We have mountain builders and a power-line operator who need cement, tools and poles on sites with no road, and helicopter days are eating their budgets. I want us to build them an electric heavy-lift multirotor drone that carries its load in slings underneath. The normal load is 200 kg for 15 minutes in the air, and 300 kg is the most it will ever lift. Their slings end in shackles with 12 mm pins. Aim for 170 kg empty, batteries included.

They fly from cleared pads of 6 by 5.5 m, so it has to fit there with rotors turning. It travels in a van: the body must pack into 2.5 by 1.5 by 0.95 m, and anything that comes off can ride on the rack beside it. Expect rain and dust (IP54) and -20 to 40 °C. One person changes the batteries without tools, and no battery may weigh more than 10 kg. One dead motor or one dead battery must not bring it down. Pilots will also put it down crooked after dropping the load, at up to 1 m/s.

We'll build 40 a year, and the first few must be with customers this season, so buy what can be bought. Parts and labour should stay under about €60,000 each. The maker is a small machining and sheet-metal shop. There is no money for plastic moulds and they have no welder.

# The design

## What 300 kg on the slings asks for

Empty mass should be 170 kg. My tally of the pieces comes to about 207 kg with all leads (an estimate, to be weighed), so I size for 207 + 300 = 507 kg, or 4,970 N in hover. Eight lifting stations at 900 N give 7,200 N, 1.45 times that, which leaves room to climb and steer.

Energy, at the planned 370 kg with the normal load: eight discs of 1.42 m have 12.7 m², so the ideal hover power is 39 kW. At 68 % overall (estimate) that is 58 kW, and 15 minutes take 14.5 kWh. I fit 16 kWh.

## Rotors on a 6 by 5.5 m pad, body in a van

| Choice | Option | At the brief's limits | Result |
|---|---|---|---|
| Rotors | Sixteen in one plane, 4 x 4 | 5.7 m square with discs touching | off the pad |
| | Eight single, same speed | thrust goes with diameter⁴, so 1.69 m each; the same ring grows to 6.5 m | off the pad |
| | **Eight coaxial pairs, 1.42 m** | 5.44 x 4.72 m | chosen |
| Frame | Central hub, long arms | the end arms are about 1.85 m free; twist mode falls to 38 Hz, the laden hover speed | loses |
| | **Rectangle of beams, short arms** | 0.98 m free, 52 Hz | chosen |
| Arm joint | Hinge, pin and lock 60 mm apart | 885 N m / 0.06 m = 15 kN on each | loses |
| | **Tube drawn out of a long socket** | 4.6 kN at the root | chosen |
| Arm tube | Carbon, same size | 1 kg less an arm, 8 kg in all | loses on cost and heat |
| | **Aluminium** | 2.3 kg each | chosen |

A pair also leaves each arm one working rotor when a motor stops.

## A riveted rectangle

Two long beams, 520 mm between their middles, and two cross beams are 80 mm square, with windows cut to save mass. The cross beams' ends are the side arms' sockets. Four more sockets splay outward by 21°, which keeps neighbouring discs more than 70 mm apart.

With no welder, corners are joined by 3 mm plates above and below and by bent gussets. Full thrust puts an estimated 1.6 kN on each 4.8 mm plate rivet, which holds 6 kN. The long beams have a 7 mm outer wall, where four sling lugs hang at 75 kg each. Their 13 mm eyes take the 12 mm pins of the load hook's slings.

## Arms that draw out and ring above the rotors' speed

- **Bending:** 900 N x 983 mm = 885 N m where the tube leaves its sleeve. A 58 x 4 mm tube has 8,576 mm³, so it bears 103 MPa; 6061-T6 yields at about 240. Fatigue has still to be worked out: at the sled's inmost screw hole 51 MPa triple to about 154.
- **Twist:** this sets the wall. The free tube gives 13,200 N m/rad, and two rotors have about 0.12 kg m², hence 52 Hz. The rotors turn at 45 Hz at most. A 3 mm wall would ring at 46 Hz.
- **Joint:** a one-piece sleeve in each socket carries the arm's shear past the windows. Its slit mouth clamps out the 0.3 mm play. One M6 screw locks the root, another holds the collar, and the power plug mates as the arm goes in.

## Sixteen direct drives

At 507 kg the rotors hover near 2,250 rpm. The packs then give about 92.5 kW; 85 % of that over sixteen shafts is 4.9 kW and 21 N m each. The bought motor parts are rated at 22 N m; as the 68 % is an estimate, a pair's torque must be measured before release. Full thrust needs 30 N m against a peak of 38, so no reducer is needed. At 54 V, though, 50 rpm/V give 2,700 rpm without load, so full thrust is out of reach: the motors need a faster winding. That takes more current for each N m, so the controllers' 120 A must be checked with it.

Each shaft runs in two 6004 bearings. The lower takes 450 N of thrust and 150 N of preload: with an axial factor of 2, (9.4 / 1.2)³ = 480 million turns, about 3,000 h at 2,700 rpm; tilting loads in fast pitching will shorten that. Over 80 K its aluminium seat outgrows the ring by 42 x 11e-6 x 80 = 0.037 mm, more than the 0.01 mm press, so a shoulder and a circlip shut it in.

The blades fold for the van. Each pulls 0.25 kg x 0.27 m x (283 rad/s)² = 5.4 kN. Yoke and strap hold the pivot bolt at both ends, and the blade swings on a hardened 12 mm sleeve.

## Eight packs, two buses

Two big batteries would weigh over 30 kg each. Eight packs weigh 8.4 kg each, drop in from above, and are held by a sprung latch. Four feed each bus, and each bus drives one rotor of every arm. At 507 kg and 66.6 V a bus carries about 695 A; if one pack drops out, the others carry 232 A each behind 400 A fuses.

Copper bars lie in a closed box under the deck. Leads run under the long beams' roofs, held in combs, and pass windows in grommets. The two speed controllers of an arm sit inside its tube and shed their heat through its wall. A separate stop receiver can open the contactors if the flight controller hangs.

## Pieces and how they are made

| Pieces | Material | Process and what it asks |
|---|---|---|
| Long beams | 6061 | extruded for the thick wall, sawn, windows routed |
| Cross beams, sockets, deck beams | 6061 box tube | sawn, milled |
| Arm tubes, rungs, braces | 6061 tube | sawn; arm tubes also drilled |
| Legs, skids | 7075 tube | sawn |
| Gussets, decks, hangers | 5052 sheet | laser; gussets and hangers bent, which 5052 stands at a radius near its thickness |
| Corner plates | 7075 | laser, countersunk |
| Arm sleeves | 6061 extrusion | sawn, turned, milled |
| Mounts, motor bases, bell caps | 6061 | turned or milled |
| Hub yokes and straps, tees, lugs | 7075 | milled |
| Shafts; rotor rings | 42CrMo4; S355 | turned; shafts ground |
| Pivot sleeves | stainless 420 | turned, hardened, ground |
| Power box, avionics case, combs | PA12 | printed, no moulds |
| Glands, gaskets | EPDM, foam | laser-cut flat |
| Bars; their bearers | copper; phenolic laminate | sawn or laser-cut; sawn |

Bought: blades, stators, magnets, bearings, controllers, packs, contactors, connectors, radio modules and the load hook with its slings.

## Assembly and service

1. Rivet the frame; blind rivets are set from outside. Slide in the arm sleeves.
2. Build the two leg ladders aside and screw them under the long beams.
3. Fit power box, deck beams, hangers, avionics and bars, then the decks.
4. Land the power leads through the open hatch, close it and lower the packs.
5. Push in the arms, then fit motors and propellers. Each motor plugs itself in as it is set down.

An arm comes off after two screws are taken out and the clamp is eased. The avionics case comes off the belly as one unit.

## Check against the brief

| Target | Verdict |
|---|---|
| 300 kg at most | missed: thrust is 1.45 times hover by calculation while the packs are well charged and the motors run at an estimated 21 of 22 N m, but the contactors pass their 700 A rating once the packs sag below 66 V. At 3 V a cell a bus carries 46.3 kW / 54 V = about 860 A, and with a motor dead 860 A x (16 / 14)^1.5 = about 1,050 A until it has landed. Contactors for that current have still to be found and the power box laid out round them, since each now has only 44 x 58 x 44 mm; then the lift is to be tested |
| 200 kg for 15 min | missed: 407 kg needs about 67 kW, so 90 % of the 16 kWh lasts about 13 min; 15 min needs 370 kg in the air, a load of about 160 kg. Question to the buyer: which of the two will serve? |
| 170 kg empty | missed: about 207 kg; carbon arms would return 8 kg of the 37 kg too much, at a price, but would hold in the speed controllers' heat, so the arms stay aluminium. Question to the buyer: can the crews work with 207 kg? |
| 12 mm pins | met for the load hook's own slings, on the 13 mm eyes; the customers' shackles go on the hook's ring, which must be chosen to take their pins |
| 6 x 5.5 m pad | met, 5.44 x 4.72 m |
| Packed 2.5 x 1.5 x 0.95 m | met, 2.26 x 1.34 x 0.83 m with arms out |
| IP54; -20 to 40 °C | to be tested; the packs' output at -20 °C is to be had from their maker. At 40 °C full thrust falls to 7,200 x 288 / 313 = about 6,600 N, and further on high sites. Question to the buyer: how high do they lie? |
| Packs by hand, 10 kg | met, 8.4 kg, no tools; the grip in an 8 mm deep finger recess is to be tried with gloves |
| One motor or pack dead | with the opposite rotor idled for balance, fourteen rotors still give 6,300 N, but with 300 kg they need 24 N m each, above the 22 rated, and at 54 V about 130 A from controllers rated at 120, so the pilot must land; how long both bear it is to be worked out, then flight-tested. With a pack dead, its bus's other three carry 860 / 3 = about 290 A each, under their fuses; the maker must confirm that current |
| Crooked landing, 1 m/s | not shown: skids estimated at 420 MPa on two tips, but one tip with the same energy would bear 420 x √2 = about 590, and 7075-T6 yields near 500. The skids need a thicker wall or the legs a damper; then to be drop-tested |
| €60,000 | not costed; served by aluminium tube, printed boxes and laser-cut seals |
| 40 a year, no moulds, no welding | no moulds and no welding: met; the shop's rate of 40 a year is to be shown |
| First units this season | to be shown by the first build; served by bought blades, motor parts, packs and electronics; the extrusion dies for long beams, arm sleeves and controller sleds must be ordered first |

One bus alone gives about 3,600 N and cannot hold the loaded craft. A bought load hook therefore comes with the craft, made to open under the full 300 kg when the pilot calls it by radio. It has a battery and a receiver of its own, so it opens with either bus dead, and the empty craft hovers on 2,030 N. It is at most 0.25 m long and hangs from the four lugs on 0.75 m slings, which lean by 28° and so pull 85 kg each. The far lugs are 1.05 m from a skid, so the hook cannot lie under one when the craft lands. The customers' shackles go on the ring that it lets go; like its slings, the hook is not drawn. Its weight comes off the load, and nobody may be under the flight path. With 300 kg the craft falls at (4,970 - 3,600) N / 507 kg = 2.7 m/s² until the hook is open; the height that this costs is to be tested with one bus cut.

Weak spots still open:

- The arms' twist mode meets the twice-a-turn air loads near the empty hover speed, which wants a ground run; if they ring there, they need dampers.
- The legs have no damper, and their clamped tees are the least certain joint in a hard landing; their grip must be calculated first.

The model that follows still has the 700 A contactors. I won't release it until they are replaced, windings and landing gear are changed, a pair's torque has been measured, the hook has been tested with one bus cut and the buyer has answered the three questions above.

design.py (build123d, millimetres) builds the pieces and their assembly, and ends with product, the parts list, where each made piece names the folder of its shop programs. Its other words: bodies: what moves as one, the first standing still; joins: how the copies of a body hold; joints: a tree, each at 0 in the pose drawn; flexible: thin and springy; stops: copies that meet at the end of a range; springs: their two ends; cables: drawn only; order: each copy with the way it comes from, and how far; show: about six seconds of the product at work; carries: the load of its use; yearly: how many are made in a year; spec: the ratings, loads, sizes and flows of such a product; drives: what moves each axis; tools: tool points with their payload; balances: it walks, flies, swims or balances. Part 1 of 4:

FILE: design.py
"""Heavy-lift drone: sixteen rotors in eight coaxial pairs on a windowed box-beam frame."""
import math
from collections import defaultdict

from build123d import *


# ---- Frame. X runs along the long beams; heights without a Z_ are measured from the beams' middle.
Z_FRAME = 732
BEAM, WALL, LONG_WALL = 80, 3, 4
LUG_WALL = 7  # the long beams' outer wall, on which the sling lugs hang
HALF = BEAM / 2
CROSS_X, CROSS_END = 765, 670
LONG_Y, LONG_END = 260, CROSS_X - HALF
CORNER_Y, SPLAY, SOCKET_END = 272, 21, 378
WINDOW_H, WINDOW_R = 60, 9
EDGE_BREAK = 0.3  # at 45 degrees, on the beams' windows and mouths, decks, hatch, belly plate, hangers, the arms' ends and the motors' drums
FEED_WINDOW, NUT_WINDOW, CORNER_WINDOW, SOCKET_WINDOW = (-62, 62), (108, 174), (230, 290), (256, 318)
LONG_OUTER = [(-35, 35), (49, 119), (137, 165), (199, 227), (245, 315), (335, 405), (429, 499), (523, 593), (619, 689)]
LONG_INNER = [FEED_WINDOW, NUT_WINDOW, (196, 262), (284, 350), (372, 434), *((460 + 88 * k, 526 + 88 * k) for k in range(3))]
DRAIN, DRAIN_D = (417, -32), 4
MIDDLE_WINDOWS = [(6.5, 68.5), (81.5, 143.5)]
CROSS_INNER = [(-33, 33), (45, 111), (123, 191), CORNER_WINDOW, (326, 370), (382, 433), (478, 542), (557, 623), (639, 661)]
CROSS_OUTER = [*MIDDLE_WINDOWS, (156, 218), SOCKET_WINDOW, (366, 421), (442, 468), (480, 546), (560, 626), (639, 661)]
SOCKET_WINDOWS = [(168, 226), (240, 298), (311, 368)]
SOCKET_INNER, SOCKET_OUTER = [(52, 104), *SOCKET_WINDOWS], [(92, 141), *SOCKET_WINDOWS]
LOCK_SLOT_H, LOCK_SLOT_Z, LOCK_SLOT_R = 15, 22.5, 5
SIDE_LOCK, SIDE_SLOT, END_LOCK, END_SLOT = 454, 24, 135, 38
RIVET_D, RIVET_HOLE, RIVET_SINK, RIVET_TAIL = 4, 4.1, 7, 4
PLATE_RIVET_D, PLATE_HOLE, PLATE_SINK = 4.8, 4.9, 8.3  # 6 kN in shear; full thrust puts 1.6 kN on each
NUT_HOLE, NUT_SINK, NUT_THREAD = 6, 7, (1.5, 6.5)  # M4 rivet nut; its thread lies so far behind the wall
CLEAR = {3: 3.4, 4: 4.5, 5: 5.5, 6: 6.6, 8: 8.5, 10: 10.5}
SINK = {3: 6.72, 4: 8.96, 5: 11.2}  # ISO 10642 heads
CLINCH = {4: (5.4, 7.9, 2), 6: (8.7, 11, 4)}  # self-clinching nuts: hole, body, height
GLUE_PLAY, SEAT_PLAY, PILOT_PLAY, SEAT_PRESS, JOURNAL_PRESS = 0.1, 0.08, 0.03, 0.01, 0.01  # on the diameter
TUBE_PLAY, SPIGOT_PLAY = 0.3, 0.4  # round a tube as drawn, and in its bore
PLATE_T, PLATE_IN, PLATE_OUT, PLATE_TIPS = 3, 632, 162, [(762, 182), (808, 368)]
LONG_RIVETS = [(645 + 33 * k, LONG_Y + y) for k in range(3) for y in (-28, 0, 28)]
CROSS_RIVETS = [(742, 215), (780, 215), (742, 270), (788, 270), (742, 322), (788, 335)]
SOCKET_RIVETS = [(46, -25), (72, -25), (98, -25), (58, 0), (78, 0), (98, 0), (70, 25), (98, 25)]
GUSSET_T, GUSSET_H, GUSSET_R, GUSSET_RIVET_Z, GUSSET_EDGE = 2, 76, 2, 22, 8
GUSSET_RIVET = {90: 14, 90 + SPLAY: 14, 90 - SPLAY: 21}  # by the angle between the legs: the rivets' distance from the corner
LUG_X, LUG_T, LUG_TOP, LUG_W, LUG_EYE, LUG_EYE_R, LUG_HOLE = 182, 10, 34, 56, -76, 13, 13
LUG_POCKET, LUG_POCKET_Y, LUG_BOLTS = (26, 54, 4), 2, (14, -10)

# ---- Deck and battery packs
SHEET_T, DECK_X, DECK_Y, DECK_SEAM, HATCH_X, HATCH_GAP = 2, 455, 236, 229, 92, 0.5
DECK_NOTCH = (22, 36, 222)
DECK_SCREWS_X, BELLY_RIVETS_X, BELLY_RIVET_Y = (27, 82, 271, 425), (0, 85, 113, 257, 285, 440), 185
JOIST_SCREWS_Y = (65, 130)
JOIST_W, JOIST_WALL, JOIST_END, JOIST_FIRST, JOIST_PITCH = 20, 2, 219.5, 99, 172
CLEAT, CLEAT_SCREW_Z, CLEAT_RELIEF = (14, 14, 75.6), 16, 8
LEAD_WINDOW = (156, 204)
JOIST_WINDOWS = [*MIDDLE_WINDOWS, LEAD_WINDOW]
JOISTS_X = [JOIST_FIRST + k * JOIST_PITCH for k in range(3)]
PACKS_X = [x + JOIST_PITCH / 2 for x in JOISTS_X[:2]]
PACK, PACK_Y, PACK_BOTTOM, PACK_TOP = 148, 87, -184, 69
PACK_SEAM, LID_SEAM, FINGER_RECESS = (-135, 8, 0.6), (54, 3, 1.5), (56, 10, 8)  # seams: height, width, depth
KEY_X, KEY, KEY_FROM = 30, (8, 4), -148
PAD_SLOTS, PAD_Z, PAD_DEPTH = {-13: 10, 0: 8, 13: 10}, (6, 14, 36), 3
PACK_FACE, BAY_W = PACK_Y + PACK / 2, JOIST_PITCH - JOIST_W
HANGER_T, HANGER_R, HANGER_LIP, HANGER_TOP = 1.5, 1.5, 20, 38
HANGER_EYE, HANGER_EYE_R, TIE_D, TIE_TAP = (179, -139), 12, 12, 14
TIE_L, BUFFER_D, BUFFER_Z = BAY_W - 2 * HANGER_T, 2 * PACK_Y - PACK - 1, -165
HANGER_RIVETS = [(0, 18), (0, -18), (212, 0), (-212, 0)]
HANGER_WINDOWS, HANGER_WINDOW_Z = [(14, 76), (92, 146)], (-160, -50)
GUIDE_W, GUIDE_FROM, GUIDE_TO, GUIDE_H, GUIDE_SCREW = 62, 14, 38, 8, 23
BOLT_T, BOLT_W, BOLT_HEAD_W, BOLT_BITE, BOLT_TAIL, BOLT_TRAVEL, BOLT_BEVEL, BOLT_PLAY = 4, 30, 40, 4, (46, 60), 6, 3, 0.3
NOTCH_PLAY = 0.6
SPRING_D, SPRING_WIRE, SPRING_COILS, SPRING_FROM, SPRING_FITTED, SPRING_FREE = 3.6, 0.5, 16, 15, 19, 22
CONTACT, WIPER, WIPER_BITE, WIPER_SQUEEZE = (62, 39, 34), (70, 5, 3), 0.4, 0.5
ANTENNA_AT, ANTENNA_STUD = (65, 196), 14

# ---- Arms. Along an arm, 0 is its lock screw.
# The wall is set by twist: with its two rotors an arm rings at 52 Hz, 3100 rpm, above the rotors' 2700 at most
ARM_D, ARM_WALL, ARM_ROOT, ARM_REACH = 58, 4, -20, 1195
ARM_ID, ARM_BORE = ARM_D - 2 * ARM_WALL, ARM_D + TUBE_PLAY
BLOCK, BLOCK_SCREW_Y, BLOCK_TAP = BEAM - 2 * WALL - SPIGOT_PLAY, 24, 12
ROOT_BACK, ROOT_FRONT, ROOT_SCREW_X, PLUG_SCREW_Y, PLUG_TAP = -22, 18, 11, 33, 8
MOUTH_BLOCK_L, MOUTH_SCREW_X, COLLAR_T, COLLAR_SCREW = 30, -24, 4, 27
WAIST_D, WAIST_R, BLOCK_CHAMFER = 63, 3, 2
JAW_W, JAW_SLOT, CLAMP_SLIT = 13, 4, 1.5
CLAMP_SCREW, CLAMP_SEAT, CLAMP_TAP, CLAMP_NOTCH, CLAMP_ACCESS = (-7, 33), -10, 13, 8, 7.5
SIDE_MOUTH, END_MOUTH = CROSS_END - SIDE_LOCK, SOCKET_END - END_LOCK
INSERT_L, INSERT_ID, SOCKET_BACK, PLUG_DIMPLE = 40, 38, -46, 14.5
PIN, PIN_D, PIN_L, PLUG_KEY = 8, 6, 14, (22, 20, 3)
# The contacts (y, z) of plug and socket alike, seen in the arm: plus above minus, the upper motor's pair on the left
PINS = {"Upper": {"plus": (PIN, PIN), "minus": (PIN, -PIN)}, "Lower": {"plus": (-PIN, PIN), "minus": (-PIN, -PIN)}}
SIGNAL_PINS = (0, 14.5)
ADDRESS_PINS, ADDRESS_RETURN = [(14.5, 0), (0, -14.5), (-14.5, 0)], (0, -3)  # worth 1, 2 and 4 when strapped to the return
MOUNT_L, MOUNT_R, MOUNT_H, MOUNT_NECK, MOUNT_FLANGE, MOUNT_FLANGE_T, MOUNT_BLEND = 56, 32, 62, 42, 62, 8, 6.5
MOUNT_WINDOW, MOUNT_WINDOW_Z, MOUNT_PIN_X, MOUNT_GRIP = (28, 20, 4.5), 46, 16, 7.2
LEAD_HOLE_D, LEAD_HOLE_SINK, LEAD_HOLE_X, PHASE_PITCH = 8, 8.8, -22, 9.5
POST_STEM_D, POST_LIPS_Z = 7.6, (31, 33.5)
SLED_FROM, SLED_TO, SLED_W, SLED_TOP, SLED_SCREWS_X = -500, -28, 32, -19, (-488, -300, -100)
ESC, ESCS_X, ESC_EAR, EAR_T = (110, 32, 15), {"Upper": -410, "Lower": -190}, (60, 8), 2
PHASE_SOCKET, PHASE_SOCKET_X, PHASE_EAR = (30, 28, -2 * SLED_TOP), -31, (-20, 8)
BUNG_FROM, BUNG_CUP, BUNG_WALL, BUNG_PRESS = 20, (36, 12), 1, 0.4

# ---- Motors. Heights are measured from the arm's axis.
FOOT_D, FOOT_SCALLOP, FOOT_SCREW = 84, (68, 29), (21, 24)
MOTOR_D, MOTOR_FROM, MOTOR_RIM, MOTOR_TOP = 147, 75, 119, 124
FLOOR_D, FLOOR_T, WELL_FLOOR, HUB_D, SEAT_D, SEAT_WALL, NUT_ROOM_D = 142, 1.5, 78, 50, 96, 3, 36
BEARING_ID, BEARING_OD, BEARING_W, BEARINGS_Z = 20, 42, 12, (70, 97)  # 6004-2RS C3
CIRCLIP_D, CIRCLIP_T, CIRCLIP_GROOVE, WAVE_SPRING = 44.5, 1.75, 1.85, (41, 2.5)  # DIN 472
HUB_TOP, CIRCLIP_Z = BEARINGS_Z[1] + BEARING_W, BEARINGS_Z[0] + BEARING_W
INLET, INLET_W, INLET_R = (25.5, 42), 24, 4.5
PLUG_POCKET, PLUG_BODY, PLUG_H, WINDING_LEADS = (19.5, 30), (-38, -19.7, 29.6), 6, (-32, 8)  # the leads: x and pitch
STATOR_D, STATOR_FROM, STATOR_H, SLOTS, POLES, AIR_GAP = 134, 82, 24, 36, 42, 0.5
RING_ID, RING_TOP, SPIGOT_L = 141, 112, 4
SKIRT_ID, SKIRT_TOP, CAP_ROOF, SHAFT_BORE = 144, 81, 118.5, (12, 128)
CAP_FLAT_R, CAP_CONE_R, CAP_UNDER, CAP_RECESS_R, VENTS, VENT_FROM, VENT_W, VENT_TOP = 27, 66, 120, 67, 18, 45, 12, 116
SHAFT_END, SHAFT_SHOULDER_D, FLANGE_D, FLANGE_FROM, PILOT_D, PILOT_TOP = 63, 25, 50, 114, 16, 134
LOCK_NUT_H, SHAFT_RELIEF = 6, (18.4, 69, 71)

# ---- Propellers, 56 x 22 inches, folding
HUB_SCREW_R, HUB_SCREW_ANGLE = 20, 55
PIVOT_R, PIVOT_HOLE, YOKE_W, YOKE_T, YOKE_PAD_D, POST_X, POST_D = 46, 8.1, 30, 10, 52, 20, 10
HEAD_SLOT, HEAD_SLOT_FROM, POST_TAP = (13.2, 4.5), 36, 15
EYE_T, EYE_D, CUFF, CUFF_PROUD, PIVOT_SHANK = 12, 26, (68, 74), 1, 26
STRAP_W, STRAP_T, STRAP_BLEND, STRAP_FLUTE, FLUTE_DEPTH, NUT_SEAT_D = 22, 6, 8, 14, 2, 20
CAMBER, BLADE_EDGE = 2.2, 0.6
BUSH_D, BUSH_L, BUSH_FLANGE_D, BUSH_FLANGE, BUSH_PRESS = 14, 6, 20, 1, 0.04  # ISO 3547 flanged bush for an H7 eye
PIVOT_D, PIVOT_PLAY, PIVOT_BOLT_L = 12, 0.05, 40
DISC_SPRING, DISCS_FITTED, THRUST_WASHER = (25, 12.2, 0.7), 2, (18, 12.1, 1)  # DIN 2093 C 25 and DIN 988: outside, bore, thickness
BLADE_Z = MOTOR_TOP + YOKE_T + BUSH_FLANGE + EYE_T / 2
PIVOT_L = EYE_T + 2 * BUSH_FLANGE + THRUST_WASHER[2] + DISCS_FITTED
STRAP_Z = MOTOR_TOP + YOKE_T + PIVOT_L
# radius; y of the straight and of the bellied edge; their heights; thickness; share of aerofoil in the section
BLADE_ROWS = [(29.5, 4, -4, 0, 0, 5, 0), (31, 8, -8, 0, 0, 9, 0), (35, 13, -13, 0, 0, 11, 0), (40, 16, -16, 0, 0, 11, 0),
              (46, 17, -17, 0, 0, 11, 0), (57, 17, -17, 0, 0, 11, 0), (70, 18, -19, 1, -1, 11, 0.1), (86, 22, -31, 5, -4, 11, 0.4),
              (105, 25, -45, 9, -9, 10, 0.8), (130, 26, -55, 11, -14, 8.5, 1), (165, 27, -59, 13, -15, 7.5, 1),
              (220, 25, -58, 14, -12, 6.3, 1), (300, 23, -54, 14, -8, 5, 1), (400, 19, -49, 11, -4, 4, 1),
              (500, 16, -46, 8, -3, 3.3, 1), (590, 11, -42, 3, -4, 2.8, 1), (650, 2, -42, -3, -8, 2.5, 1),
              (690, -11, -41, -11, -15, 2.3, 1), (711, -21, -41, -19, -22, 2.2, 1)]
FOLD = (-125, 110)
LAGS = {"side 1": ((2.5, 10), (0, 7)), "side 2": ((0.5, 9), (-1, 6.5)), "side 3": ((2, 6), (2.5, 7)), "side 4": ((0.5, 6), (0.5, 6.5)),
        "end 1": ((8.5, -13), (8.5, -11)), "end 2": ((7, -9.5), (6, -10)), "end 3": ((-4.5, -9.5), (6.5, -10.5)), "end 4": ((7, -11.5), (7, -9.5))}

# ---- Landing gear
LEG_X, LEG_D, LEG_WALL, Z_SKID, Z_RUNG = 600, 38, 2, 23, 368
LEG_ID, LEG_BORE = LEG_D - 2 * LEG_WALL, LEG_D + TUBE_PLAY
SKID_WALL = 2.5  # a rolled touchdown at 1 m/s bends two tips by 20, at 420 MPa; the legs then bear 230
SKID_END, SLEEVE_D, SLEEVE_FROM, SKID_CAP_T, SKID_CAP_L = 596, 46, 290, 6, 16
LEG_FLANGE_D, LEG_FLANGE_T, LEG_SCREW, LEG_SPIGOT_L, LEG_SPIGOT_ID = 62, 4, 17.5, 40, 28
TEE_D, TEE_SHOULDER, TEE_FLOOR, TEE_TOP, TEE_SLIT = 44, 30, 28, 66, 1.5
TEE_SLIT_END, TEE_STOP_HOLE = 52, 5
TEE_SCREW, TEE_SEAT, TEE_TAP_END, TEE_LUG, TEE_LUG_SCREW = (13, 23.5), 14, 15, (16, 33, 14), (27.5, 59)
BRACE_D, BRACE_WALL, BRACE_RUN, BRACE_OFFSET, Z_BRACE = 24, 1.5, 345, 40, 318
BRACE_COLLAR_L, TAB_T, TAB_R, TAB_ROOT_R, BLEND_R, PIN_HOLE = 50, 8, 10, 4.5, 6.5, 6.1
FORK_TIP, FORK_SLOT, FORK_BODY, FORK_SPIGOT, FORK_FLATS = -9, 14, 24, 30, 20
BRACKET, BRACKET_SCREW = (40, 34, 4), (13, 11)
Z_BELLY = Z_FRAME - HALF
BRACKET_X, BRACKET_DROP = LEG_X - BRACE_OFFSET - BRACE_RUN, Z_BELLY - Z_BRACE - BRACE_RUN
BRACE_L = BRACE_RUN * math.sqrt(2)
LEG_L = Z_BELLY - LEG_FLANGE_T - Z_SKID - TEE_FLOOR

# ---- Power bay under the hatch. Bus B lies at +x; bus A is the same, turned half round.
BOX, BOX_WALL, BOX_R, BOX_VENT = (177, 438, 78), 2, 4, (112, 48)
SNOUT_END, SNOUT_PLAY, FEED_OPENING, FEED_GLAND, FEED_Z, GLAND_T, GLAND_GRIP = 106, 0.5, (118, 46), (130, 56), 47, 3, 0.3
FENCE_GAP, FENCE_T, FENCE_H, PARTITION_H, NUT_CAP = 1.25, 1.5, 36, 53, (13, 8)
HATCH_BOSS, HATCH_BOSS_SIZE, HATCH_GASKET_W = (80, 85), (8, 14), 4
BAR_W, BAR_T, PLUS_X, PACK_BAR_X, MINUS_Y, PACK_LUG_Y, SPINE_W = 20, 6, 52, 76, 191, 168, 10
BAR_END, MINUS_LUGS_X, MINUS_LUGS_Y = PACK_LUG_Y + 9, (52.5, 37.5, 22.5, 7.5), 184
BEARER, BEARERS_Y, MINUS_BEARER_Y, BEARER_TAP = (40, 16, 18), (66, 147), 166, 11
Z_FLOOR = Z_BELLY + BOX_WALL
Z_BAR = Z_FLOOR + BEARER[2] + BAR_T
CONTACTOR, CONTACTOR_EAR, EAR_SCREWS_Y, SEMS_WASHER = (44, 58, 44), (42, 10), (11, 31), (12, 1.6)
FUSE, FUSE_PITCH, FUSE_ROWS, FUSE_BUSH = (20, 20, 11), 11, (88, 126), (14, 2, 8.2, 6.2)  # the bush: flange, its thickness, spigot, bore
FUSES = [(PLUS_X - FUSE_PITCH * k, FUSE_ROWS[k % 2]) for k in range(4)]
TAP_FUSE, TAP_Y = (9, 16, 5), 50
ARM_LUG, PACK_LUG, LUG_NECK = (14, 2, 8.5, 28), (16, 3, 12, 30), 11  # crimp lugs: width, palm, barrel, length from the hole
# D-sub, shell size B. The plug's shell goes over the socket's; mated, the flanges stand 6.5 apart: case floor, belly plate and box floor
HEADER_X, HEADER, HEADER_SCREW, HARNESS_PLUG, PLUG_EAR_T = 25, (16, 56), 23.5, (16, 38, 30), 3
SOCKET_SHELL, PLUG_SHELL, SHELL_R, SHELL_LEAN, SHELL_ROOM = (7.9, 38.4, 6.2), (0.25, 0.4, 5.9), 2.3, 10, 0.5  # the plug's: play, wall, length

# ---- Avionics case, upside down under the belly. Its heights are measured from the belly downward.
CASE, CASE_WALL, CASE_EAR, CASE_EAR_SIZE, CASE_BOSS_H = (170, 112, 43), 2.5, (28, 62), (14, 4), 9
GASKET_T, GASKET_GAP, LID_LIP, WASHER_T, VENT_HOLE, VENT_PATCH = 3, 2, 4.5, 0.5, 5, (12, 0.4)
BOARD, BOARD_R, BOARD_HOLE, LID_SEAT = (158, 100, 1.6), 4, (73, 44), 2.5
FLIGHT_CONTROLLER, MODULE, COMPASS = (38, 38, 22), (22, 22, 9), (30, 30, 10)
MODULE_AT, PANEL_PORT = (66, 13), (25, 45)
BUSH_Z, PANEL_BUSH, PANEL_X, PANEL_BODY, JACK = 30, (6, 6), 44, (17, 13, 15), (9, 14)
# The whips hang from the cross beams, at opposite ends of the craft: place in the beam; rod, foot and length
WHIP_AT, WHIP, COAX_HOLE, COAX_HOLE_D = (110, -25), (8, 18, 220), (MODULE_AT[0], -16), 10

# ---- Wiring
POWER_D, PACK_LEAD_D, PHASE_D, CAN_D, PAIR_D, WIRE_D, COAX_D, LAMP_WIRE_D = 7, 9, 6, 3.5, 3, 2.5, 2, 1.2
LANE_PITCH, Z_SIGNAL, Z_TAPS, Z_COAX, Z_DATA, CONTACT_Z = 7.3, 757, 744, 750, 755, 742
KNEE_X, RISE, Z_CROSSINGS, LINTEL_DROP = 85, 48, (741.2, 749.2), 7
LANES = [(k - 1.5) * LANE_PITCH for k in range(4)]  # from the long beam's middle outward
Z_LANES = {"plus": 763.5, "minus": 756.2}
SIGNAL_LANES = {"compass": -22, "end": -18, "side": 18}
# What leaves a harness plug for the long beam: the lead's kind, the way that it turns there, and its x in the bay
SIGNALS = [(kind, sign, 12 - 6 * k) for k, (kind, sign) in enumerate((("end", 1), ("side", 1), ("side", -1), ("end", -1), ("compass", -1)))]
COMBS_X, COMB_T, COMB_FLOOR, COMB_POST, COMB_POSTS_Y, COMB_RIVET_Z = (132, 325, 511), 8, 4, 3, (-25.5, 21.5), 32
COMB_RIDGE = 1.5  # how high the ridges between the power leads stand; they are as wide at the top


def both(values):
    """The values and their negatives."""
    return sorted({s * v for v in values for s in (1, -1)})


def four(x, y):
    return [(x, y), (-x, y), (-x, -y), (x, -y)]


def mirrored(spans):
    return sorted({*spans, *((-b, -a) for a, b in spans)})


def polar(r, degrees):
    return r * math.cos(math.radians(degrees)), r * math.sin(math.radians(degrees))


def facing(point, way):
    """A place whose z points that way."""
    return Plane(origin=point, z_dir=way).location


def on_socket(along, across):
    """A point of the end socket, seen from above."""
    return tuple((Pos(CROSS_X, CORNER_Y) * Rot(Z=SPLAY) * Pos(along, across)).position)[:2]


def socket_start(across):
    """Where the end socket's mitre meets the cross beam."""
    return HALF / math.cos(math.radians(SPLAY)) + across * math.tan(math.radians(SPLAY))


def windows(plane, spans, height=WINDOW_H, radius=WINDOW_R, levels=(0,)):
    with BuildSketch(plane) as sketch:
        for a, b in spans:
            with Locations([((a + b) / 2, z) for z in levels]):
                RectangleRounded(b - a, height, radius)
    return sketch.sketch


def circles(plane, points, d):
    with BuildSketch(plane) as sketch:
        with Locations(list(points)):
            Circle(d / 2)
    return sketch.sketch


def half_section(points):
    """The outline (radius, z) of a turned piece."""
    with BuildSketch(Plane.XZ) as sketch:
        Polygon(*points, align=None)
    return sketch.sketch


def wall(y):
    """A beam's side at y: x along the beam, then z; it faces -y."""
    return Plane.XZ.offset(-y)


ON_FLOOR = (Align.CENTER, Align.CENTER, Align.MIN)
HANGING = (Align.CENTER, Align.CENTER, Align.MAX)
INNER_JOINT_Y, OUTER_JOINT_Y = (on_socket(socket_start(n), n)[1] for n in (-HALF, HALF))
ROOT_SCREWS = four(ROOT_SCREW_X, BLOCK_SCREW_Y)
MOUTH_SCREWS = [(MOUTH_SCREW_X, y) for y in both([BLOCK_SCREW_Y])]
HUB_SCREWS = four(*polar(HUB_SCREW_R, HUB_SCREW_ANGLE))
GUSSET_LEVELS = both([GUSSET_RIVET_Z])
HATCH_SCREWS = [(x, y) for x in both(DECK_SCREWS_X[:2]) for y in both([DECK_SEAM])]
JOIST_SCREWS = [(x, y) for x in JOISTS_X for y in both(JOIST_SCREWS_Y if x == JOIST_FIRST else JOIST_SCREWS_Y[:1])]
DECK_SCREWS = [(x, y) for x in DECK_SCREWS_X[2:] for y in both([DECK_SEAM])] + JOIST_SCREWS
BELLY_RIVETS = [(x, y) for x in both(BELLY_RIVETS_X) for y in both([DECK_SEAM])]
JOIST_RIVETS = [(x, y) for x in both(JOISTS_X) for y in both([BELLY_RIVET_Y])]
GUIDE_SCREWS = [(x, (GUIDE_FROM + GUIDE_TO) / 2) for x in both([GUIDE_SCREW])]
ESC_EARS, PHASE_EARS = four(*ESC_EAR)[::2], [(PHASE_EAR[0], y) for y in both(PHASE_EAR[1:])]
LEAD_HOLES = [(LEAD_HOLE_X, k * PHASE_PITCH) for k in (-1, 0, 1)]
CONTACTS = [pin for pair in PINS.values() for pin in pair.values()]
BEARER_SCREWS = [((PLUS_X + PACK_BAR_X) / 2 * s, y) for s in (1, -1) for y in both(BEARERS_Y)] + [(0, y) for y in both([MINUS_BEARER_Y])]
HATCH_BOSSES = four(*HATCH_BOSS)
HEADER_SCREWS = four(HEADER_X, HEADER_SCREW)
PANEL_PARTS = {piece: facing((s * PANEL_X, CASE[1] / 2, BUSH_Z), (0, 1, 0)) for piece, s in (("Stop switch", 1), ("Live lamp", -1))}
JACKS = [facing((-s * MODULE_AT[0], s * CASE[1] / 2, BUSH_Z), (0, s, 0)) for s in (1, -1)]

# Holes of the beams. In the side walls: (x, z, diameter); in top and bottom: (x, y).
CROSS_INNER_HOLES = [(x, z, RIVET_HOLE) for x in both([LONG_Y - HALF - GUSSET_RIVET[90], LONG_Y + HALF + GUSSET_RIVET[90]]) for z in GUSSET_LEVELS] + [(x, 0, CLEAR[6]) for x in both([SIDE_LOCK])]
CROSS_OUTER_HOLES = [(x, z, RIVET_HOLE) for x in both([INNER_JOINT_Y - GUSSET_RIVET[90 + SPLAY], OUTER_JOINT_Y + GUSSET_RIVET[90 - SPLAY]]) for z in GUSSET_LEVELS]
CROSS_SLOTS = mirrored([(SIDE_LOCK - SIDE_SLOT / 2, SIDE_LOCK + SIDE_SLOT / 2)])
CROSS_PLATE_HOLES = [(s * y, CROSS_X - x) for x, y in CROSS_RIVETS for s in (1, -1)]
CROSS_SUNK_HOLES = [(s * (at + x), y) for at, screws in ((SIDE_LOCK, ROOT_SCREWS), (CROSS_END - COLLAR_T, MOUTH_SCREWS)) for x, y in screws for s in (1, -1)]
CROSS_CLAMP_HOLES = four(CROSS_END - COLLAR_T + CLAMP_SCREW[0], CLAMP_SCREW[1])[::2]
LONG_GUSSET_HOLES = [(x, z, RIVET_HOLE) for x in both([LONG_END - GUSSET_RIVET[90]]) for z in GUSSET_LEVELS]
LONG_INNER_HOLES = LONG_GUSSET_HOLES + [(x, z, CLEAR[5]) for x in both(JOISTS_X) for z in both([CLEAT_SCREW_Z])]
LONG_OUTER_HOLES = LONG_GUSSET_HOLES + [(x, z, CLEAR[6]) for x in both([LUG_X]) for z in LUG_BOLTS] + [(x, DRAIN[1], DRAIN_D) for x in both(DRAIN[:1])]
LONG_PLATE_HOLES = [(s * x, y - LONG_Y) for x, y in LONG_RIVETS for s in (1, -1)]
LONG_BELLY_HOLES = [(x, DECK_SEAM - LONG_Y) for x in both(BELLY_RIVETS_X)]
GEAR_SCREWS = [(at + x, y, t) for at, t, screws in ((BRACKET_X, BRACKET[2], four(*BRACKET_SCREW)), (LEG_X, LEG_FLANGE_T, four(LEG_SCREW, LEG_SCREW))) for x, y in screws]
LONG_NUTS = [(x, DECK_SEAM - LONG_Y, 1) for x in both(DECK_SCREWS_X)] + [(s * x, y, -1) for x, y, _ in GEAR_SCREWS for s in (1, -1)]  # top or bottom
LONG_NUT_PLACES = [facing((x, y, s * HALF), (0, 0, s)) for x, y, s in LONG_NUTS]
COMB_RIVETS = [facing((x, HALF, COMB_RIVET_Z), (0, 1, 0)) for x in both(COMBS_X)]
SOCKET_INNER_HOLES = [(socket_start(-HALF) + GUSSET_RIVET[90 + SPLAY], z, RIVET_HOLE) for z in GUSSET_LEVELS] + [(END_LOCK, 0, CLEAR[6])]
SOCKET_OUTER_HOLES = [(socket_start(HALF) + GUSSET_RIVET[90 - SPLAY], z, RIVET_HOLE) for z in GUSSET_LEVELS]
SOCKET_SLOTS = [(END_LOCK - END_SLOT / 2, END_LOCK + END_SLOT / 2)]
SOCKET_ROOT_HOLES = [(END_LOCK + x, y) for x, y in ROOT_SCREWS]
SOCKET_SUNK_HOLES = [(SOCKET_END - COLLAR_T + x, y) for x, y in MOUTH_SCREWS]
SOCKET_CLAMP_X = SOCKET_END - COLLAR_T + CLAMP_SCREW[0]


def box_section(width, thickness, x):
    with BuildSketch(Plane.YZ.offset(x)) as sketch:
        Rectangle(width, BEAM)
        Rectangle(width - 2 * thickness, BEAM - 2 * thickness, mode=Mode.SUBTRACT)
    return sketch.sketch


def wall_cuts(y, spans, holes, slots=()):
    """Windows, holes and the slots above and below a lock screw, in the wall at y."""
    with BuildSketch(wall(y)) as sketch:
        add(windows(Plane.XY, spans))
        if slots:
            add(windows(Plane.XY, slots, LOCK_SLOT_H, LOCK_SLOT_R, both([LOCK_SLOT_Z])))
        for x, z, d in holes:
            with Locations((x, z)):
                Circle(d / 2)
    return sketch.sketch


def top_and_bottom(points, z):
    return [facing((x, y, s * z), (0, 0, s)) for x, y in points for s in (1, -1)]


# ======== Frame ========

def make_cross_beam():
    """Its two ends are the sockets of the side arms; +y faces the middle of the craft."""
    with BuildPart() as beam:
        extrude(box_section(BEAM, WALL, 0), CROSS_END, both=True)
        extrude(wall_cuts(HALF, mirrored(CROSS_INNER), CROSS_INNER_HOLES, CROSS_SLOTS), WALL, both=True, mode=Mode.SUBTRACT)
        extrude(wall_cuts(-HALF, mirrored(CROSS_OUTER), CROSS_OUTER_HOLES), WALL, both=True, mode=Mode.SUBTRACT)
        extrude(circles(Plane.XY, CROSS_PLATE_HOLES, PLATE_HOLE), BEAM, both=True, mode=Mode.SUBTRACT)
        extrude(circles(Plane.XY, CROSS_CLAMP_HOLES, CLAMP_ACCESS), -BEAM, mode=Mode.SUBTRACT)
        extrude(circles(Plane.XY, [WHIP_AT], CLEAR[10]), -BEAM, mode=Mode.SUBTRACT)
        with Locations(top_and_bottom(CROSS_SUNK_HOLES, HALF)):
            CounterSinkHole(CLEAR[4] / 2, SINK[4] / 2, 2 * WALL, 90)
    return beam.part


LONG_VOID = [(HALF - LUG_WALL if y > 0 else LONG_WALL - HALF, z) for y, z in four(1, HALF - LONG_WALL)]


def make_long_beam():
    """An extrusion; +y, its thick wall, faces outward."""
    with BuildPart() as beam:
        with BuildSketch(Plane.YZ):
            Rectangle(BEAM, BEAM)
            Polygon(*LONG_VOID, align=None, mode=Mode.SUBTRACT)
        extrude(amount=LONG_END, both=True)
        extrude(wall_cuts(HALF, mirrored(LONG_OUTER), LONG_OUTER_HOLES), LUG_WALL, both=True, mode=Mode.SUBTRACT)
        extrude(wall_cuts(-HALF, mirrored(LONG_INNER), LONG_INNER_HOLES), LONG_WALL, both=True, mode=Mode.SUBTRACT)
        extrude(circles(Plane.XY, LONG_PLATE_HOLES, PLATE_HOLE), BEAM, both=True, mode=Mode.SUBTRACT)
        extrude(circles(Plane.XY, LONG_BELLY_HOLES, RIVET_HOLE), -BEAM, mode=Mode.SUBTRACT)
        extrude(circles(Plane.XY, [COAX_HOLE], COAX_HOLE_D), -BEAM, mode=Mode.SUBTRACT)
        with Locations(LONG_NUT_PLACES):
            CounterSinkHole(NUT_HOLE / 2, NUT_SINK / 2, 2 * LONG_WALL, 90)
        with Locations(COMB_RIVETS):
            CounterSinkHole(RIVET_HOLE / 2, RIVET_SINK / 2, 2 * LUG_WALL, 90)
    return beam.part


def make_end_socket(hand=1):
    """The other hand lies turned over, so that the hole for the clamp screw is underneath in both."""
    with BuildPart() as socket:
        extrude(box_section(BEAM, WALL, 0), SOCKET_END)
        split(bisect_by=Plane((socket_start(0), 0, 0), z_dir=(*polar(1, -SPLAY), 0)))
        extrude(wall_cuts(-HALF, SOCKET_INNER, SOCKET_INNER_HOLES, SOCKET_SLOTS), WALL, both=True, mode=Mode.SUBTRACT)
        extrude(wall_cuts(HALF, SOCKET_OUTER, SOCKET_OUTER_HOLES), WALL, both=True, mode=Mode.SUBTRACT)
        extrude(circles(Plane.XY, SOCKET_RIVETS, PLATE_HOLE), BEAM, both=True, mode=Mode.SUBTRACT)
        extrude(circles(Plane.XY, [(SOCKET_CLAMP_X, hand * CLAMP_SCREW[1])], CLAMP_ACCESS), -hand * BEAM, mode=Mode.SUBTRACT)
        extrude(circles(Plane.XY, SOCKET_ROOT_HOLES, CLEAR[4]), BEAM, both=True, mode=Mode.SUBTRACT)
        with Locations(top_and_bottom(SOCKET_SUNK_HOLES, HALF)):
            CounterSinkHole(CLEAR[4] / 2, SINK[4] / 2, 2 * WALL, 90)
    return socket.part


def make_opposite_end_socket():
    return make_end_socket(-1)


PLATE_RIVETS = LONG_RIVETS + CROSS_RIVETS + [on_socket(*p) for p in SOCKET_RIVETS]
PLATE_SCREWS = [on_socket(*p) for p in SOCKET_ROOT_HOLES]


def make_corner_plate(hand=1):
    """Drawn about the craft's middle, and countersunk from above or, in the other hand, from below."""
    with BuildPart() as plate:
        with BuildSketch() as outline:
            Polygon((PLATE_IN, LONG_Y - HALF), PLATE_TIPS[0], on_socket(PLATE_OUT, -HALF), on_socket(PLATE_OUT, HALF), PLATE_TIPS[1], (PLATE_IN, LONG_Y + HALF), align=None)
            fillet(outline.vertices(), 3)
        extrude(amount=PLATE_T)
        for points, d, sink in ((PLATE_RIVETS, PLATE_HOLE, PLATE_SINK), (PLATE_SCREWS, CLEAR[4], SINK[4])):
            with Locations([facing((x, y, PLATE_T * (hand > 0)), (0, 0, hand)) for x, y in points]):
                CounterSinkHole(d / 2, sink / 2, 2 * PLATE_T, 90)
    return plate.part


def make_opposite_corner_plate():
    return make_corner_plate(-1)


def gusset_rivets(angle):
    """On the inside of both legs."""
    at = GUSSET_RIVET[angle]
    return [turn * facing((at, side * GUSSET_T, z), (0, side, 0)) for turn, side in ((Rot(Z=0), 1), (Rot(Z=angle), -1)) for z in GUSSET_LEVELS]


def make_gusset(angle):
    """Stands in the corner between two beams; one leg lies along x."""
    leg, setback = GUSSET_RIVET[angle] + GUSSET_EDGE, GUSSET_T / math.tan(math.radians(angle / 2))
    with BuildPart() as gusset:
        with BuildSketch() as section:
            far = Vector(*polar(leg, angle))
            Polygon((0, 0), (leg, 0), (leg, GUSSET_T), (setback, GUSSET_T), tuple(far + Vector(*polar(GUSSET_T, angle - 90)))[:2], tuple(far)[:2], align=None)
            fillet(section.vertices().sort_by_distance((setback, GUSSET_T, 0))[0], GUSSET_R)
            fillet(section.vertices().sort_by_distance((0, 0, 0))[0], GUSSET_R + GUSSET_T)
        extrude(amount=GUSSET_H / 2, both=True)
        with Locations(gusset_rivets(angle)):
            Hole(RIVET_HOLE / 2, GUSSET_T + 1)
    return gusset.part


def make_square_gusset():
    return make_gusset(90)


def make_open_gusset():
    return make_gusset(90 + SPLAY)


def make_narrow_gusset():
    return make_gusset(90 - SPLAY)


def make_sling_lug():
    """The eye takes a 12 mm shackle pin."""
    with BuildPart() as lug:
        with BuildSketch():
            with Locations([(x, LUG_TOP - 4) for x in both([LUG_W / 2 - 4])]):
                Circle(4)
            with Locations((0, LUG_EYE)):
                Circle(LUG_EYE_R)
            shoulder = LUG_W / 2 - 4, LUG_TOP - 4
            reach = math.hypot(shoulder[0], shoulder[1] - LUG_EYE)
            lean = math.degrees(math.asin((LUG_EYE_R - 4) / reach) - math.atan2(shoulder[0], shoulder[1] - LUG_EYE))
            (ux, uy), (lx, ly) = polar(4, lean), polar(LUG_EYE_R, lean)
            flank = [(lx, LUG_EYE + ly), (shoulder[0] + ux, shoulder[1] + uy), (shoulder[0], LUG_TOP)]
            Polygon(*flank, *((-x, y) for x, y in flank[::-1]), align=None)
        extrude(amount=LUG_T)
        with BuildSketch(Plane.XY.offset(LUG_T)):
            with Locations((0, LUG_POCKET_Y)):
                SlotOverall(LUG_POCKET[1], LUG_POCKET[0], rotation=90)
        extrude(amount=-LUG_POCKET[2], mode=Mode.SUBTRACT)
        extrude(circles(Plane.XY, [(0, y) for y in LUG_BOLTS], CLEAR[6]), LUG_T, mode=Mode.SUBTRACT)
        extrude(circles(Plane.XY, [(0, LUG_EYE)], LUG_HOLE), LUG_T, mode=Mode.SUBTRACT)
    return lug.part


# ======== Deck and battery bays ========

JOIST_HOLES = [(x, z, RIVET_HOLE) for x, z in HANGER_RIVETS]
TIES = [(x, HANGER_EYE[1]) for x in both(HANGER_EYE[:1])]


def make_deck_beam():
    with BuildPart() as beam:
        extrude(box_section(JOIST_W, JOIST_WALL, 0), JOIST_END, both=True)
        extrude(wall_cuts(0, mirrored(JOIST_WINDOWS), JOIST_HOLES), JOIST_W, both=True, mode=Mode.SUBTRACT)
        with Locations([(x, 0, HALF) for x in both(JOIST_SCREWS_Y)]):
            CounterSinkHole(NUT_HOLE / 2, NUT_SINK / 2, 2 * JOIST_WALL, 90)
        extrude(circles(Plane.XY, [(x, 0) for x in both([BELLY_RIVET_Y])], RIVET_HOLE), -BEAM, mode=Mode.SUBTRACT)
    return beam.part


CLEAT_TOP, CLEAT_RELIEF_X = HALF - JOIST_WALL, HANGER_RIVETS[2][0] - (LONG_Y - HALF)


def make_beam_cleat():
    """Fills a deck beam's end and is screwed to the long beam at x = 0, so that the packs hang on the beams' webs"""
    with BuildPart() as cleat:
        with Locations((-CLEAT[0] / 2, 0, CLEAT_TOP)):
            Box(*CLEAT, align=HANGING)
        extrude(circles(Plane.YZ, [(0, z) for z in both([CLEAT_SCREW_Z])], 5), -CLEAT[0], mode=Mode.SUBTRACT)
        extrude(circles(wall(0), [(CLEAT_RELIEF_X, 0)], CLEAT_RELIEF), CLEAT[1], both=True, mode=Mode.SUBTRACT)
    return cleat.part


def make_deck():
    """Covers the four packs at +x; drawn about the craft's middle. Each opening has a notch for its pack's key."""
    (narrow, wide, depth), edge = DECK_NOTCH, HATCH_X + HATCH_GAP
    with BuildPart() as deck:
        with BuildSketch():
            with Locations(((edge + DECK_X) / 2, 0)):
                RectangleRounded(DECK_X - edge, 2 * DECK_Y, 3)
            with Locations([Pos(x, 0) * Rot(Z=angle) for x in PACKS_X for angle in (0, 180)]):
                with Locations((0, PACK_Y)):
                    RectangleRounded(PACK + 1, PACK + 1, 4, mode=Mode.SUBTRACT)
                with Locations((KEY_X, PACK_Y - PACK / 2)):
                    RectangleRounded(KEY[0] + 2, 2 * KEY[1] + 2, 1, mode=Mode.SUBTRACT)
                Polygon((-narrow, depth), (narrow, depth), (wide, DECK_Y), (-wide, DECK_Y), align=None, mode=Mode.SUBTRACT)
                with Locations([(u, PACK_FACE + v) for u, v in GUIDE_SCREWS]):
                    Circle(CLEAR[4] / 2, mode=Mode.SUBTRACT)
            with Locations(DECK_SCREWS):
                Circle(CLEAR[4] / 2, mode=Mode.SUBTRACT)
        extrude(amount=SHEET_T)
    return deck.part


def make_deck_hatch():
    """The lid of the power box. Four flush screws keep its long edges down on the gasket"""
    with BuildPart() as hatch:
        with BuildSketch():
            RectangleRounded(2 * HATCH_X, 2 * DECK_Y, 3)
            with Locations(HATCH_SCREWS):
                Circle(CLEAR[4] / 2, mode=Mode.SUBTRACT)
            with Locations(four(*ANTENNA_AT)[::2]):
                Circle(CLEAR[10] / 2, mode=Mode.SUBTRACT)
        extrude(amount=SHEET_T)
        with Locations([(x, y, SHEET_T) for x, y in HATCH_BOSSES]):
            CounterSinkHole(CLEAR[3] / 2, SINK[3] / 2, 2 * SHEET_T, 90)
    return hatch.part


def d_shell(more=0):
    """The outline of a D-sub socket's shell, so much larger all round; its wide side looks toward +x."""
    width, length, _ = SOCKET_SHELL
    with BuildSketch() as shell:
        Trapezoid(length + 2 * SHELL_R * (math.tan(math.radians(45 + SHELL_LEAN / 2)) - 1), width, 90 - SHELL_LEAN, rotation=90)
        fillet(shell.vertices(), SHELL_R)
        if more:
            offset(amount=more)
    return shell.sketch


def header_openings():
    """Where the harness plugs' shells and screws pass the box's floor, the belly plate and the case's floor."""
    opening = d_shell(PLUG_SHELL[0] + PLUG_SHELL[1] + SHELL_ROOM)
    with BuildSketch() as openings:
        with PolarLocations(HEADER_X, 2):
            add(opening)
            SlotCenterToCenter(2 * HEADER_SCREW, CLEAR[3], rotation=90)
    return openings.sketch


def make_belly_plate():
    """Carries the power bay and the avionics case; its slits pass the hangers' eyes"""
    with BuildPart() as plate:
        with BuildSketch():
            RectangleRounded(2 * DECK_X, 2 * DECK_Y, 3)
            with Locations([(x, 0) for x in both(PACKS_X)]):
                Rectangle(BAY_W + 1, 2 * (HANGER_EYE[0] + HANGER_EYE_R + 2), mode=Mode.SUBTRACT)
                with Locations([(0, y) for y in both([PACK_FACE + 21])]):
                    Rectangle(BAY_W - 8, 40)
        extrude(amount=SHEET_T)
        for points, d in ((BELLY_RIVETS + JOIST_RIVETS, RIVET_HOLE), (BEARER_SCREWS, CLEAR[4]), (four(*CASE_EAR), CLINCH[4][0])):
            extrude(circles(Plane.XY, points, d), SHEET_T, mode=Mode.SUBTRACT)
        extrude(header_openings(), SHEET_T, mode=Mode.SUBTRACT)
    return plate.part


def hanger_outline(bottom):
    """The hanger's upright web, down to that height."""
    low, high = HANGER_WINDOW_Z
    with BuildSketch() as web:
        RectangleRounded(2 * JOIST_END - 1, 2 * HANGER_TOP, 3)
        Rectangle(2 * PACK_FACE, -bottom, align=(Align.CENTER, Align.MAX))
        with Locations((0, HANGER_EYE[1])):
            SlotCenterToCenter(2 * HANGER_EYE[0], 2 * HANGER_EYE_R)
        add(windows(Plane.XY, mirrored(JOIST_WINDOWS)), mode=Mode.SUBTRACT)
        add(windows(Plane.XY, mirrored(HANGER_WINDOWS), high - low, levels=[(low + high) / 2]), mode=Mode.SUBTRACT)
        add(circles(Plane.XY, HANGER_RIVETS, RIVET_HOLE), mode=Mode.SUBTRACT)
        add(circles(Plane.XY, [*TIES, (0, BUFFER_Z)], CLEAR[5]), mode=Mode.SUBTRACT)
    return web.sketch


def make_pack_hanger():
    """Two packs stand on the lips of two hangers. It lies flat here, with the lip up."""
    with BuildPart() as hanger:
        extrude(hanger_outline(PACK_BOTTOM + HANGER_R), HANGER_T)
        with BuildSketch(Plane.YZ) as lip:
            root, under = PACK_BOTTOM + HANGER_R, PACK_BOTTOM - HANGER_T
            with Locations((root, HANGER_T + HANGER_R)):
                Circle(HANGER_R + HANGER_T)
                Circle(HANGER_R, mode=Mode.SUBTRACT)
                Rectangle(HANGER_LIP, HANGER_LIP, align=Align.MAX, mode=Mode.INTERSECT)
            with Locations((under, HANGER_T + HANGER_R)):
                Rectangle(HANGER_T, HANGER_LIP - HANGER_T - HANGER_R, align=Align.MIN)
        extrude(lip.sketch, PACK_FACE, both=True)
    return hanger.part


def make_cross_rod(d):
    """Keeps a bay's two hangers from spreading."""
    with BuildPart() as rod:
        Cylinder(d / 2, TIE_L, align=ON_FLOOR)
        with Locations(facing((0, 0, TIE_L), (0, 0, 1)), facing((0, 0, 0), (0, 0, -1))):
            Hole(2.5, TIE_TAP)
    return rod.part


def make_tie_rod():
    return make_cross_rod(TIE_D)


def make_pack_buffer():
    """Stands between a bay's two packs and keeps them on their contacts"""
    return make_cross_rod(BUFFER_D)

def make_battery_pack():
    """Sealed, since it stands in the rain. The notch for the latch and the sunk contact pads are on its +y side; a key on the
    other lets it in one way only. The lower seam is a shallow vee, over which latch and deck slide."""
    face, (low, width, depth), (high, gap, groove) = PACK / 2, PACK_SEAM, LID_SEAM
    with BuildPart() as pack:
        with BuildSketch(Plane.XY.offset(PACK_BOTTOM)):
            RectangleRounded(PACK, PACK, 6)
        extrude(amount=PACK_TOP - PACK_BOTTOM)
        fillet(pack.edges().group_by(Axis.Z)[0] + pack.edges().group_by(Axis.Z)[-1], 5)
        with Locations((0, 0, low)):
            Box(2 * PACK, 2 * PACK, width, mode=Mode.SUBTRACT)
        for s in (1, -1):
            with BuildSketch(Plane.XY.offset(low + s * width / 2)):
                RectangleRounded(PACK, PACK, 6)
            extrude(amount=width / 2, dir=(0, 0, -s), taper=math.degrees(math.atan2(depth, width / 2)))
        with BuildSketch(Plane.XY.offset(high)):
            Rectangle(PACK + 2, PACK + 2)
            RectangleRounded(PACK - 2 * groove, PACK - 2 * groove, 6 - groove, mode=Mode.SUBTRACT)
        extrude(amount=gap / 2, both=True, mode=Mode.SUBTRACT)
        with BuildSketch(wall(face), wall(-face)):
            with Locations((0, high + 1)):
                RectangleRounded(*FINGER_RECESS[:2], 3)
        extrude(amount=FINGER_RECESS[2], both=True, mode=Mode.SUBTRACT)
        with Locations((0, face, HALF + SHEET_T - NOTCH_PLAY)):
            Box(BOLT_HEAD_W + 4, 2 * BOLT_BITE + 2, BOLT_T + 2 * NOTCH_PLAY, align=ON_FLOOR, mode=Mode.SUBTRACT)
        for x, slot in PAD_SLOTS.items():
            with BuildSketch(Plane.YZ.offset(x)):
                Polygon((face, PAD_Z[0]), (face, PAD_Z[2]), (face - PAD_DEPTH, PAD_Z[2]), (face - PAD_DEPTH, PAD_Z[1]), align=None)
            extrude(amount=slot / 2, both=True, mode=Mode.SUBTRACT)
        with BuildSketch(Plane.XY.offset(KEY_FROM)):
            with Locations((KEY_X, -face)):
                RectangleRounded(KEY[0], 2 * KEY[1], 2)
        extrude(amount=HALF + SHEET_T - KEY_FROM)
    return pack.part


def make_contact_block():
    """Hangs under the deck. Its sprung blades and signal contacts, which reach into the pack's slots, are left out"""
    width, depth, height = CONTACT
    with BuildPart() as block:
        with Locations((0, depth / 2, 0)):
            Box(width, depth, height, align=HANGING)
        Box(width, 2 * WIPER[1], WIPER[2] - WIPER_SQUEEZE, align=HANGING, mode=Mode.SUBTRACT)
        with Locations(GUIDE_SCREWS):
            Hole(2, 9)
    return block.part


def make_wiper_seal():
    """Nipped between contact block and deck, it bears on the pack and sheds the rain past the contacts"""
    width, depth, thickness = WIPER
    with BuildPart() as seal:
        with Locations((0, (depth - WIPER_BITE) / 2)):
            Box(width, depth + WIPER_BITE, thickness, align=ON_FLOOR)
    return seal.part


def make_latch_guide():
    """y is measured from the pack's face. The peg in its tunnel seats the spring and stops the bolt."""
    with BuildPart() as guide:
        with BuildSketch():
            with Locations((0, (GUIDE_FROM + GUIDE_TO) / 2)):
                RectangleRounded(GUIDE_W, GUIDE_TO - GUIDE_FROM, 5)
        extrude(amount=GUIDE_H)
        with BuildSketch():
            with Locations((0, (GUIDE_FROM + GUIDE_TO) / 2)):
                Rectangle(BOLT_W + 2 * BOLT_PLAY, GUIDE_TO)
            with Locations((0, SPRING_FROM + SPRING_FITTED)):
                Rectangle(BOLT_T, GUIDE_TO - SPRING_FROM - SPRING_FITTED, align=(Align.CENTER, Align.MIN), mode=Mode.SUBTRACT)
        extrude(amount=BOLT_T + BOLT_PLAY, mode=Mode.SUBTRACT)
        extrude(circles(Plane.XY, GUIDE_SCREWS, CLEAR[4]), GUIDE_H, mode=Mode.SUBTRACT)
    return guide.part


def make_latch_bolt():
    """A pack that is lowered pushes it back by its bevel; a finger in the slot frees the pack, and the other hand lifts it by the recess above."""
    along = (Align.CENTER, Align.MIN)
    with BuildPart() as bolt:
        with BuildSketch():
            Rectangle(BOLT_W, BOLT_TAIL[0], align=along)
            with Locations((0, -BOLT_BITE)):
                Rectangle(BOLT_HEAD_W, BOLT_BITE + GUIDE_FROM - BOLT_TRAVEL, align=along)
            with Locations((0, sum(BOLT_TAIL) / 2)):
                RectangleRounded(BOLT_HEAD_W, BOLT_TAIL[1] - BOLT_TAIL[0], 3)
                SlotOverall(24, 6, mode=Mode.SUBTRACT)
            with Locations((0, SPRING_FROM)):
                Rectangle(BOLT_T + 2 * BOLT_PLAY, GUIDE_TO - SPRING_FROM, align=along, mode=Mode.SUBTRACT)
        extrude(amount=BOLT_T)
        chamfer(bolt.edges().group_by(Axis.Y)[0].sort_by(Axis.Z)[-1], BOLT_BEVEL)
    return bolt.part


def tube(d, thickness, length):
    with BuildPart() as piece:
        with BuildSketch():
            Circle(d / 2)
            Circle(d / 2 - thickness, mode=Mode.SUBTRACT)
        extrude(amount=length)
    return piece.part


def make_latch_spring():
    return tube(SPRING_D, SPRING_WIRE, SPRING_FITTED)


def make_antenna():
    with BuildPart() as antenna:
        revolve(half_section([(0, -ANTENNA_STUD), (5, -ANTENNA_STUD), (5, 0), (19, 0), (19, 5), (15, 9), (13.5, 59), (0, 59)]), Axis.Z)
        fillet(antenna.edges().group_by(Axis.Z)[-1], 2)
    return antenna.part


# ======== Arms ========

def block_section(x, side=BLOCK):
    """The squares are milled to suit each lot of box tube; the corners stay as extruded."""
    with BuildSketch(Plane.YZ.offset(x)) as sketch:
        Rectangle(side, side)
        chamfer(sketch.vertices(), BLOCK_CHAMFER + side - BLOCK)
    return sketch.sketch


def bore_mouths(part, d):
    return part.edges().filter_by(GeomType.CIRCLE).filter_by(lambda e: abs(e.radius - d / 2) < 0.001)


def make_socket_sleeve(mouth):
    """One piece from root to mouth, turned to a waist between its two squares: it carries the arm's shear past the socket's windows, at 75 MPa under
    full thrust. A slot and a slit free the lower half of its mouth, which a screw from below draws tight on the arm"""
    face, (x, y) = mouth - COLLAR_T, CLAMP_SCREW
    at_mouth = Plane((face, 0, 0))
    with BuildPart() as sleeve:
        extrude(block_section(ROOT_BACK), face - ROOT_BACK)
        with BuildSketch() as waist:
            with Locations((ROOT_FRONT, WAIST_D / 2)):
                Rectangle(face - MOUTH_BLOCK_L - ROOT_FRONT, BLOCK, align=Align.MIN)
            fillet(waist.vertices().group_by(Axis.Y)[0], WAIST_R)
        revolve(axis=Axis.X, mode=Mode.SUBTRACT)
        extrude(circles(Plane.YZ.offset(ROOT_BACK), [(0, 0)], ARM_BORE), face - ROOT_BACK, mode=Mode.SUBTRACT)
        chamfer(bore_mouths(sleeve.part, ARM_BORE), 1)
        with Locations(top_and_bottom(ROOT_SCREWS + [(face + u, v) for u, v in MOUTH_SCREWS], BLOCK / 2)):
            Hole(2, BLOCK_TAP)
        with Locations([facing((ROOT_BACK, v, 0), (-1, 0, 0)) for v in both([PLUG_SCREW_Y])]):
            Hole(1.5, PLUG_TAP)
        with Locations([facing((face, v, COLLAR_SCREW), (1, 0, 0)) for v in both([COLLAR_SCREW])]):
            Hole(3, BLOCK_TAP)
        extrude(circles(wall(0), [(0, 0)], CLEAR[6]), BLOCK, both=True, mode=Mode.SUBTRACT)
        with BuildSketch(wall(0)):
            with Locations((face - JAW_W - JAW_SLOT / 2, JAW_SLOT / 2 - HALF)):
                SlotOverall(BEAM, JAW_SLOT, rotation=90)
        extrude(amount=BLOCK, both=True, mode=Mode.SUBTRACT)
        with Locations((face, 0, 0)):
            Box(JAW_W + JAW_SLOT / 2, BEAM, CLAMP_SLIT, align=(Align.MAX, Align.MIN, Align.CENTER), mode=Mode.SUBTRACT)
        with BuildSketch(at_mouth.offset(CLAMP_SEAT)):
            SlotArc(Edge.make_line((x, y), (x, BEAM)), CLAMP_NOTCH)
        extrude(amount=-BEAM, mode=Mode.SUBTRACT)
        extrude(circles(at_mouth, [CLAMP_SCREW], CLEAR[4]), CLAMP_SEAT, mode=Mode.SUBTRACT)
        extrude(circles(at_mouth, [CLAMP_SCREW], 4), CLAMP_TAP, mode=Mode.SUBTRACT)
    return sleeve.part


def make_side_sleeve():
    return make_socket_sleeve(SIDE_MOUTH)


def make_end_sleeve():
    return make_socket_sleeve(END_MOUTH)


def make_arm_collar():
    """Bonded on the tube: it sets the arm's depth and turn in the socket."""
    with BuildPart() as collar:
        with BuildSketch():
            RectangleRounded(BLOCK - 0.4, BLOCK - 0.4, 2)
            Circle((ARM_D + SPIGOT_PLAY) / 2, mode=Mode.SUBTRACT)
            with Locations((COLLAR_SCREW, COLLAR_SCREW)):
                Circle(CLEAR[6] / 2, mode=Mode.SUBTRACT)
        extrude(amount=COLLAR_T)
    return collar.part


def make_arm_tube():
    with BuildPart() as arm:
        with BuildSketch(Plane.YZ.offset(ARM_ROOT)):
            Circle(ARM_D / 2)
            Circle(ARM_ID / 2, mode=Mode.SUBTRACT)
        extrude(amount=ARM_REACH + MOUNT_L / 2 - ARM_ROOT)
        extrude(circles(wall(0), [(0, 0)], CLEAR[6]), ARM_D, both=True, mode=Mode.SUBTRACT)
        extrude(circles(wall(0), [(ARM_REACH + x, 0) for x in both([MOUNT_PIN_X])], RIVET_HOLE), ARM_D, both=True, mode=Mode.SUBTRACT)
        extrude(circles(Plane.XY, [(ARM_REACH + x, y) for x, y in LEAD_HOLES], LEAD_HOLE_D), ARM_D, both=True, mode=Mode.SUBTRACT)
        extrude(circles(Plane.XY, [(ARM_REACH + x, 0) for x in SLED_SCREWS_X], CLEAR[4]), -ARM_D, mode=Mode.SUBTRACT)
    return arm.part


def make_root_insert():
    """Backs the tube at its root. One thread takes the lock screw, the other the plug's set screw"""
    with BuildPart() as insert:
        Cylinder((ARM_ID - SPIGOT_PLAY) / 2, INSERT_L)
        Hole(INSERT_ID / 2)
        chamfer(insert.edges().filter_by(GeomType.CIRCLE), 0.5)
        extrude(circles(wall(0), [(0, 0)], 6), ARM_D, both=True, mode=Mode.SUBTRACT)
    return insert.part


def make_arm_plug():
    """Four power contacts round the slot for the socket's key; its four CAN and four address contacts are left out"""
    length, width, height = PLUG_KEY
    with BuildPart() as plug:
        extrude(circles(Plane.YZ.offset(ARM_ROOT), [(0, 0)], INSERT_ID - GLUE_PLAY), INSERT_L)
        with Locations([facing((ARM_ROOT, *pin), (-1, 0, 0)) for pin in CONTACTS]):
            CounterSinkHole(PIN_D / 2 + 0.05, PIN_D / 2 + 1, PIN_L + 1, 90)
        with Locations((ARM_ROOT, 0, height / 2)):
            Box(2 * length + 2, width + 0.2, height + 0.2, mode=Mode.SUBTRACT)
        with Locations([facing((0, s * INSERT_ID / 2, 0), (0, s, 0)) for s in (1, -1)]):
            Hole(3.05, INSERT_ID / 2 - PLUG_DIMPLE)
    return plug.part


def make_arm_socket():
    """The tapered key, which lies off the middle, clocks the plug before the pins meet. The body floats in its flange; it is drawn as one"""
    length, width, height = PLUG_KEY
    with BuildPart() as socket:
        with BuildSketch(Plane.YZ.offset(ROOT_BACK)):
            RectangleRounded(BLOCK - 1, 24, 4)
            with Locations([(y, 0) for y in both([PLUG_SCREW_Y])]):
                Circle(CLEAR[3] / 2, mode=Mode.SUBTRACT)
        extrude(amount=-4)
        extrude(circles(Plane.YZ.offset(SOCKET_BACK), [(0, 0)], INSERT_ID - 2), ARM_ROOT - SOCKET_BACK)
        extrude(circles(Plane.YZ.offset(ARM_ROOT), CONTACTS, PIN_D), PIN_L)
        chamfer(socket.edges().group_by(Axis.X)[-1], 1)
        with Locations((ARM_ROOT + length / 2, 0, height / 2)):
            Box(length, width, height)
        chamfer(socket.edges().group_by(Axis.X)[-1], 1.2)
    return socket.part
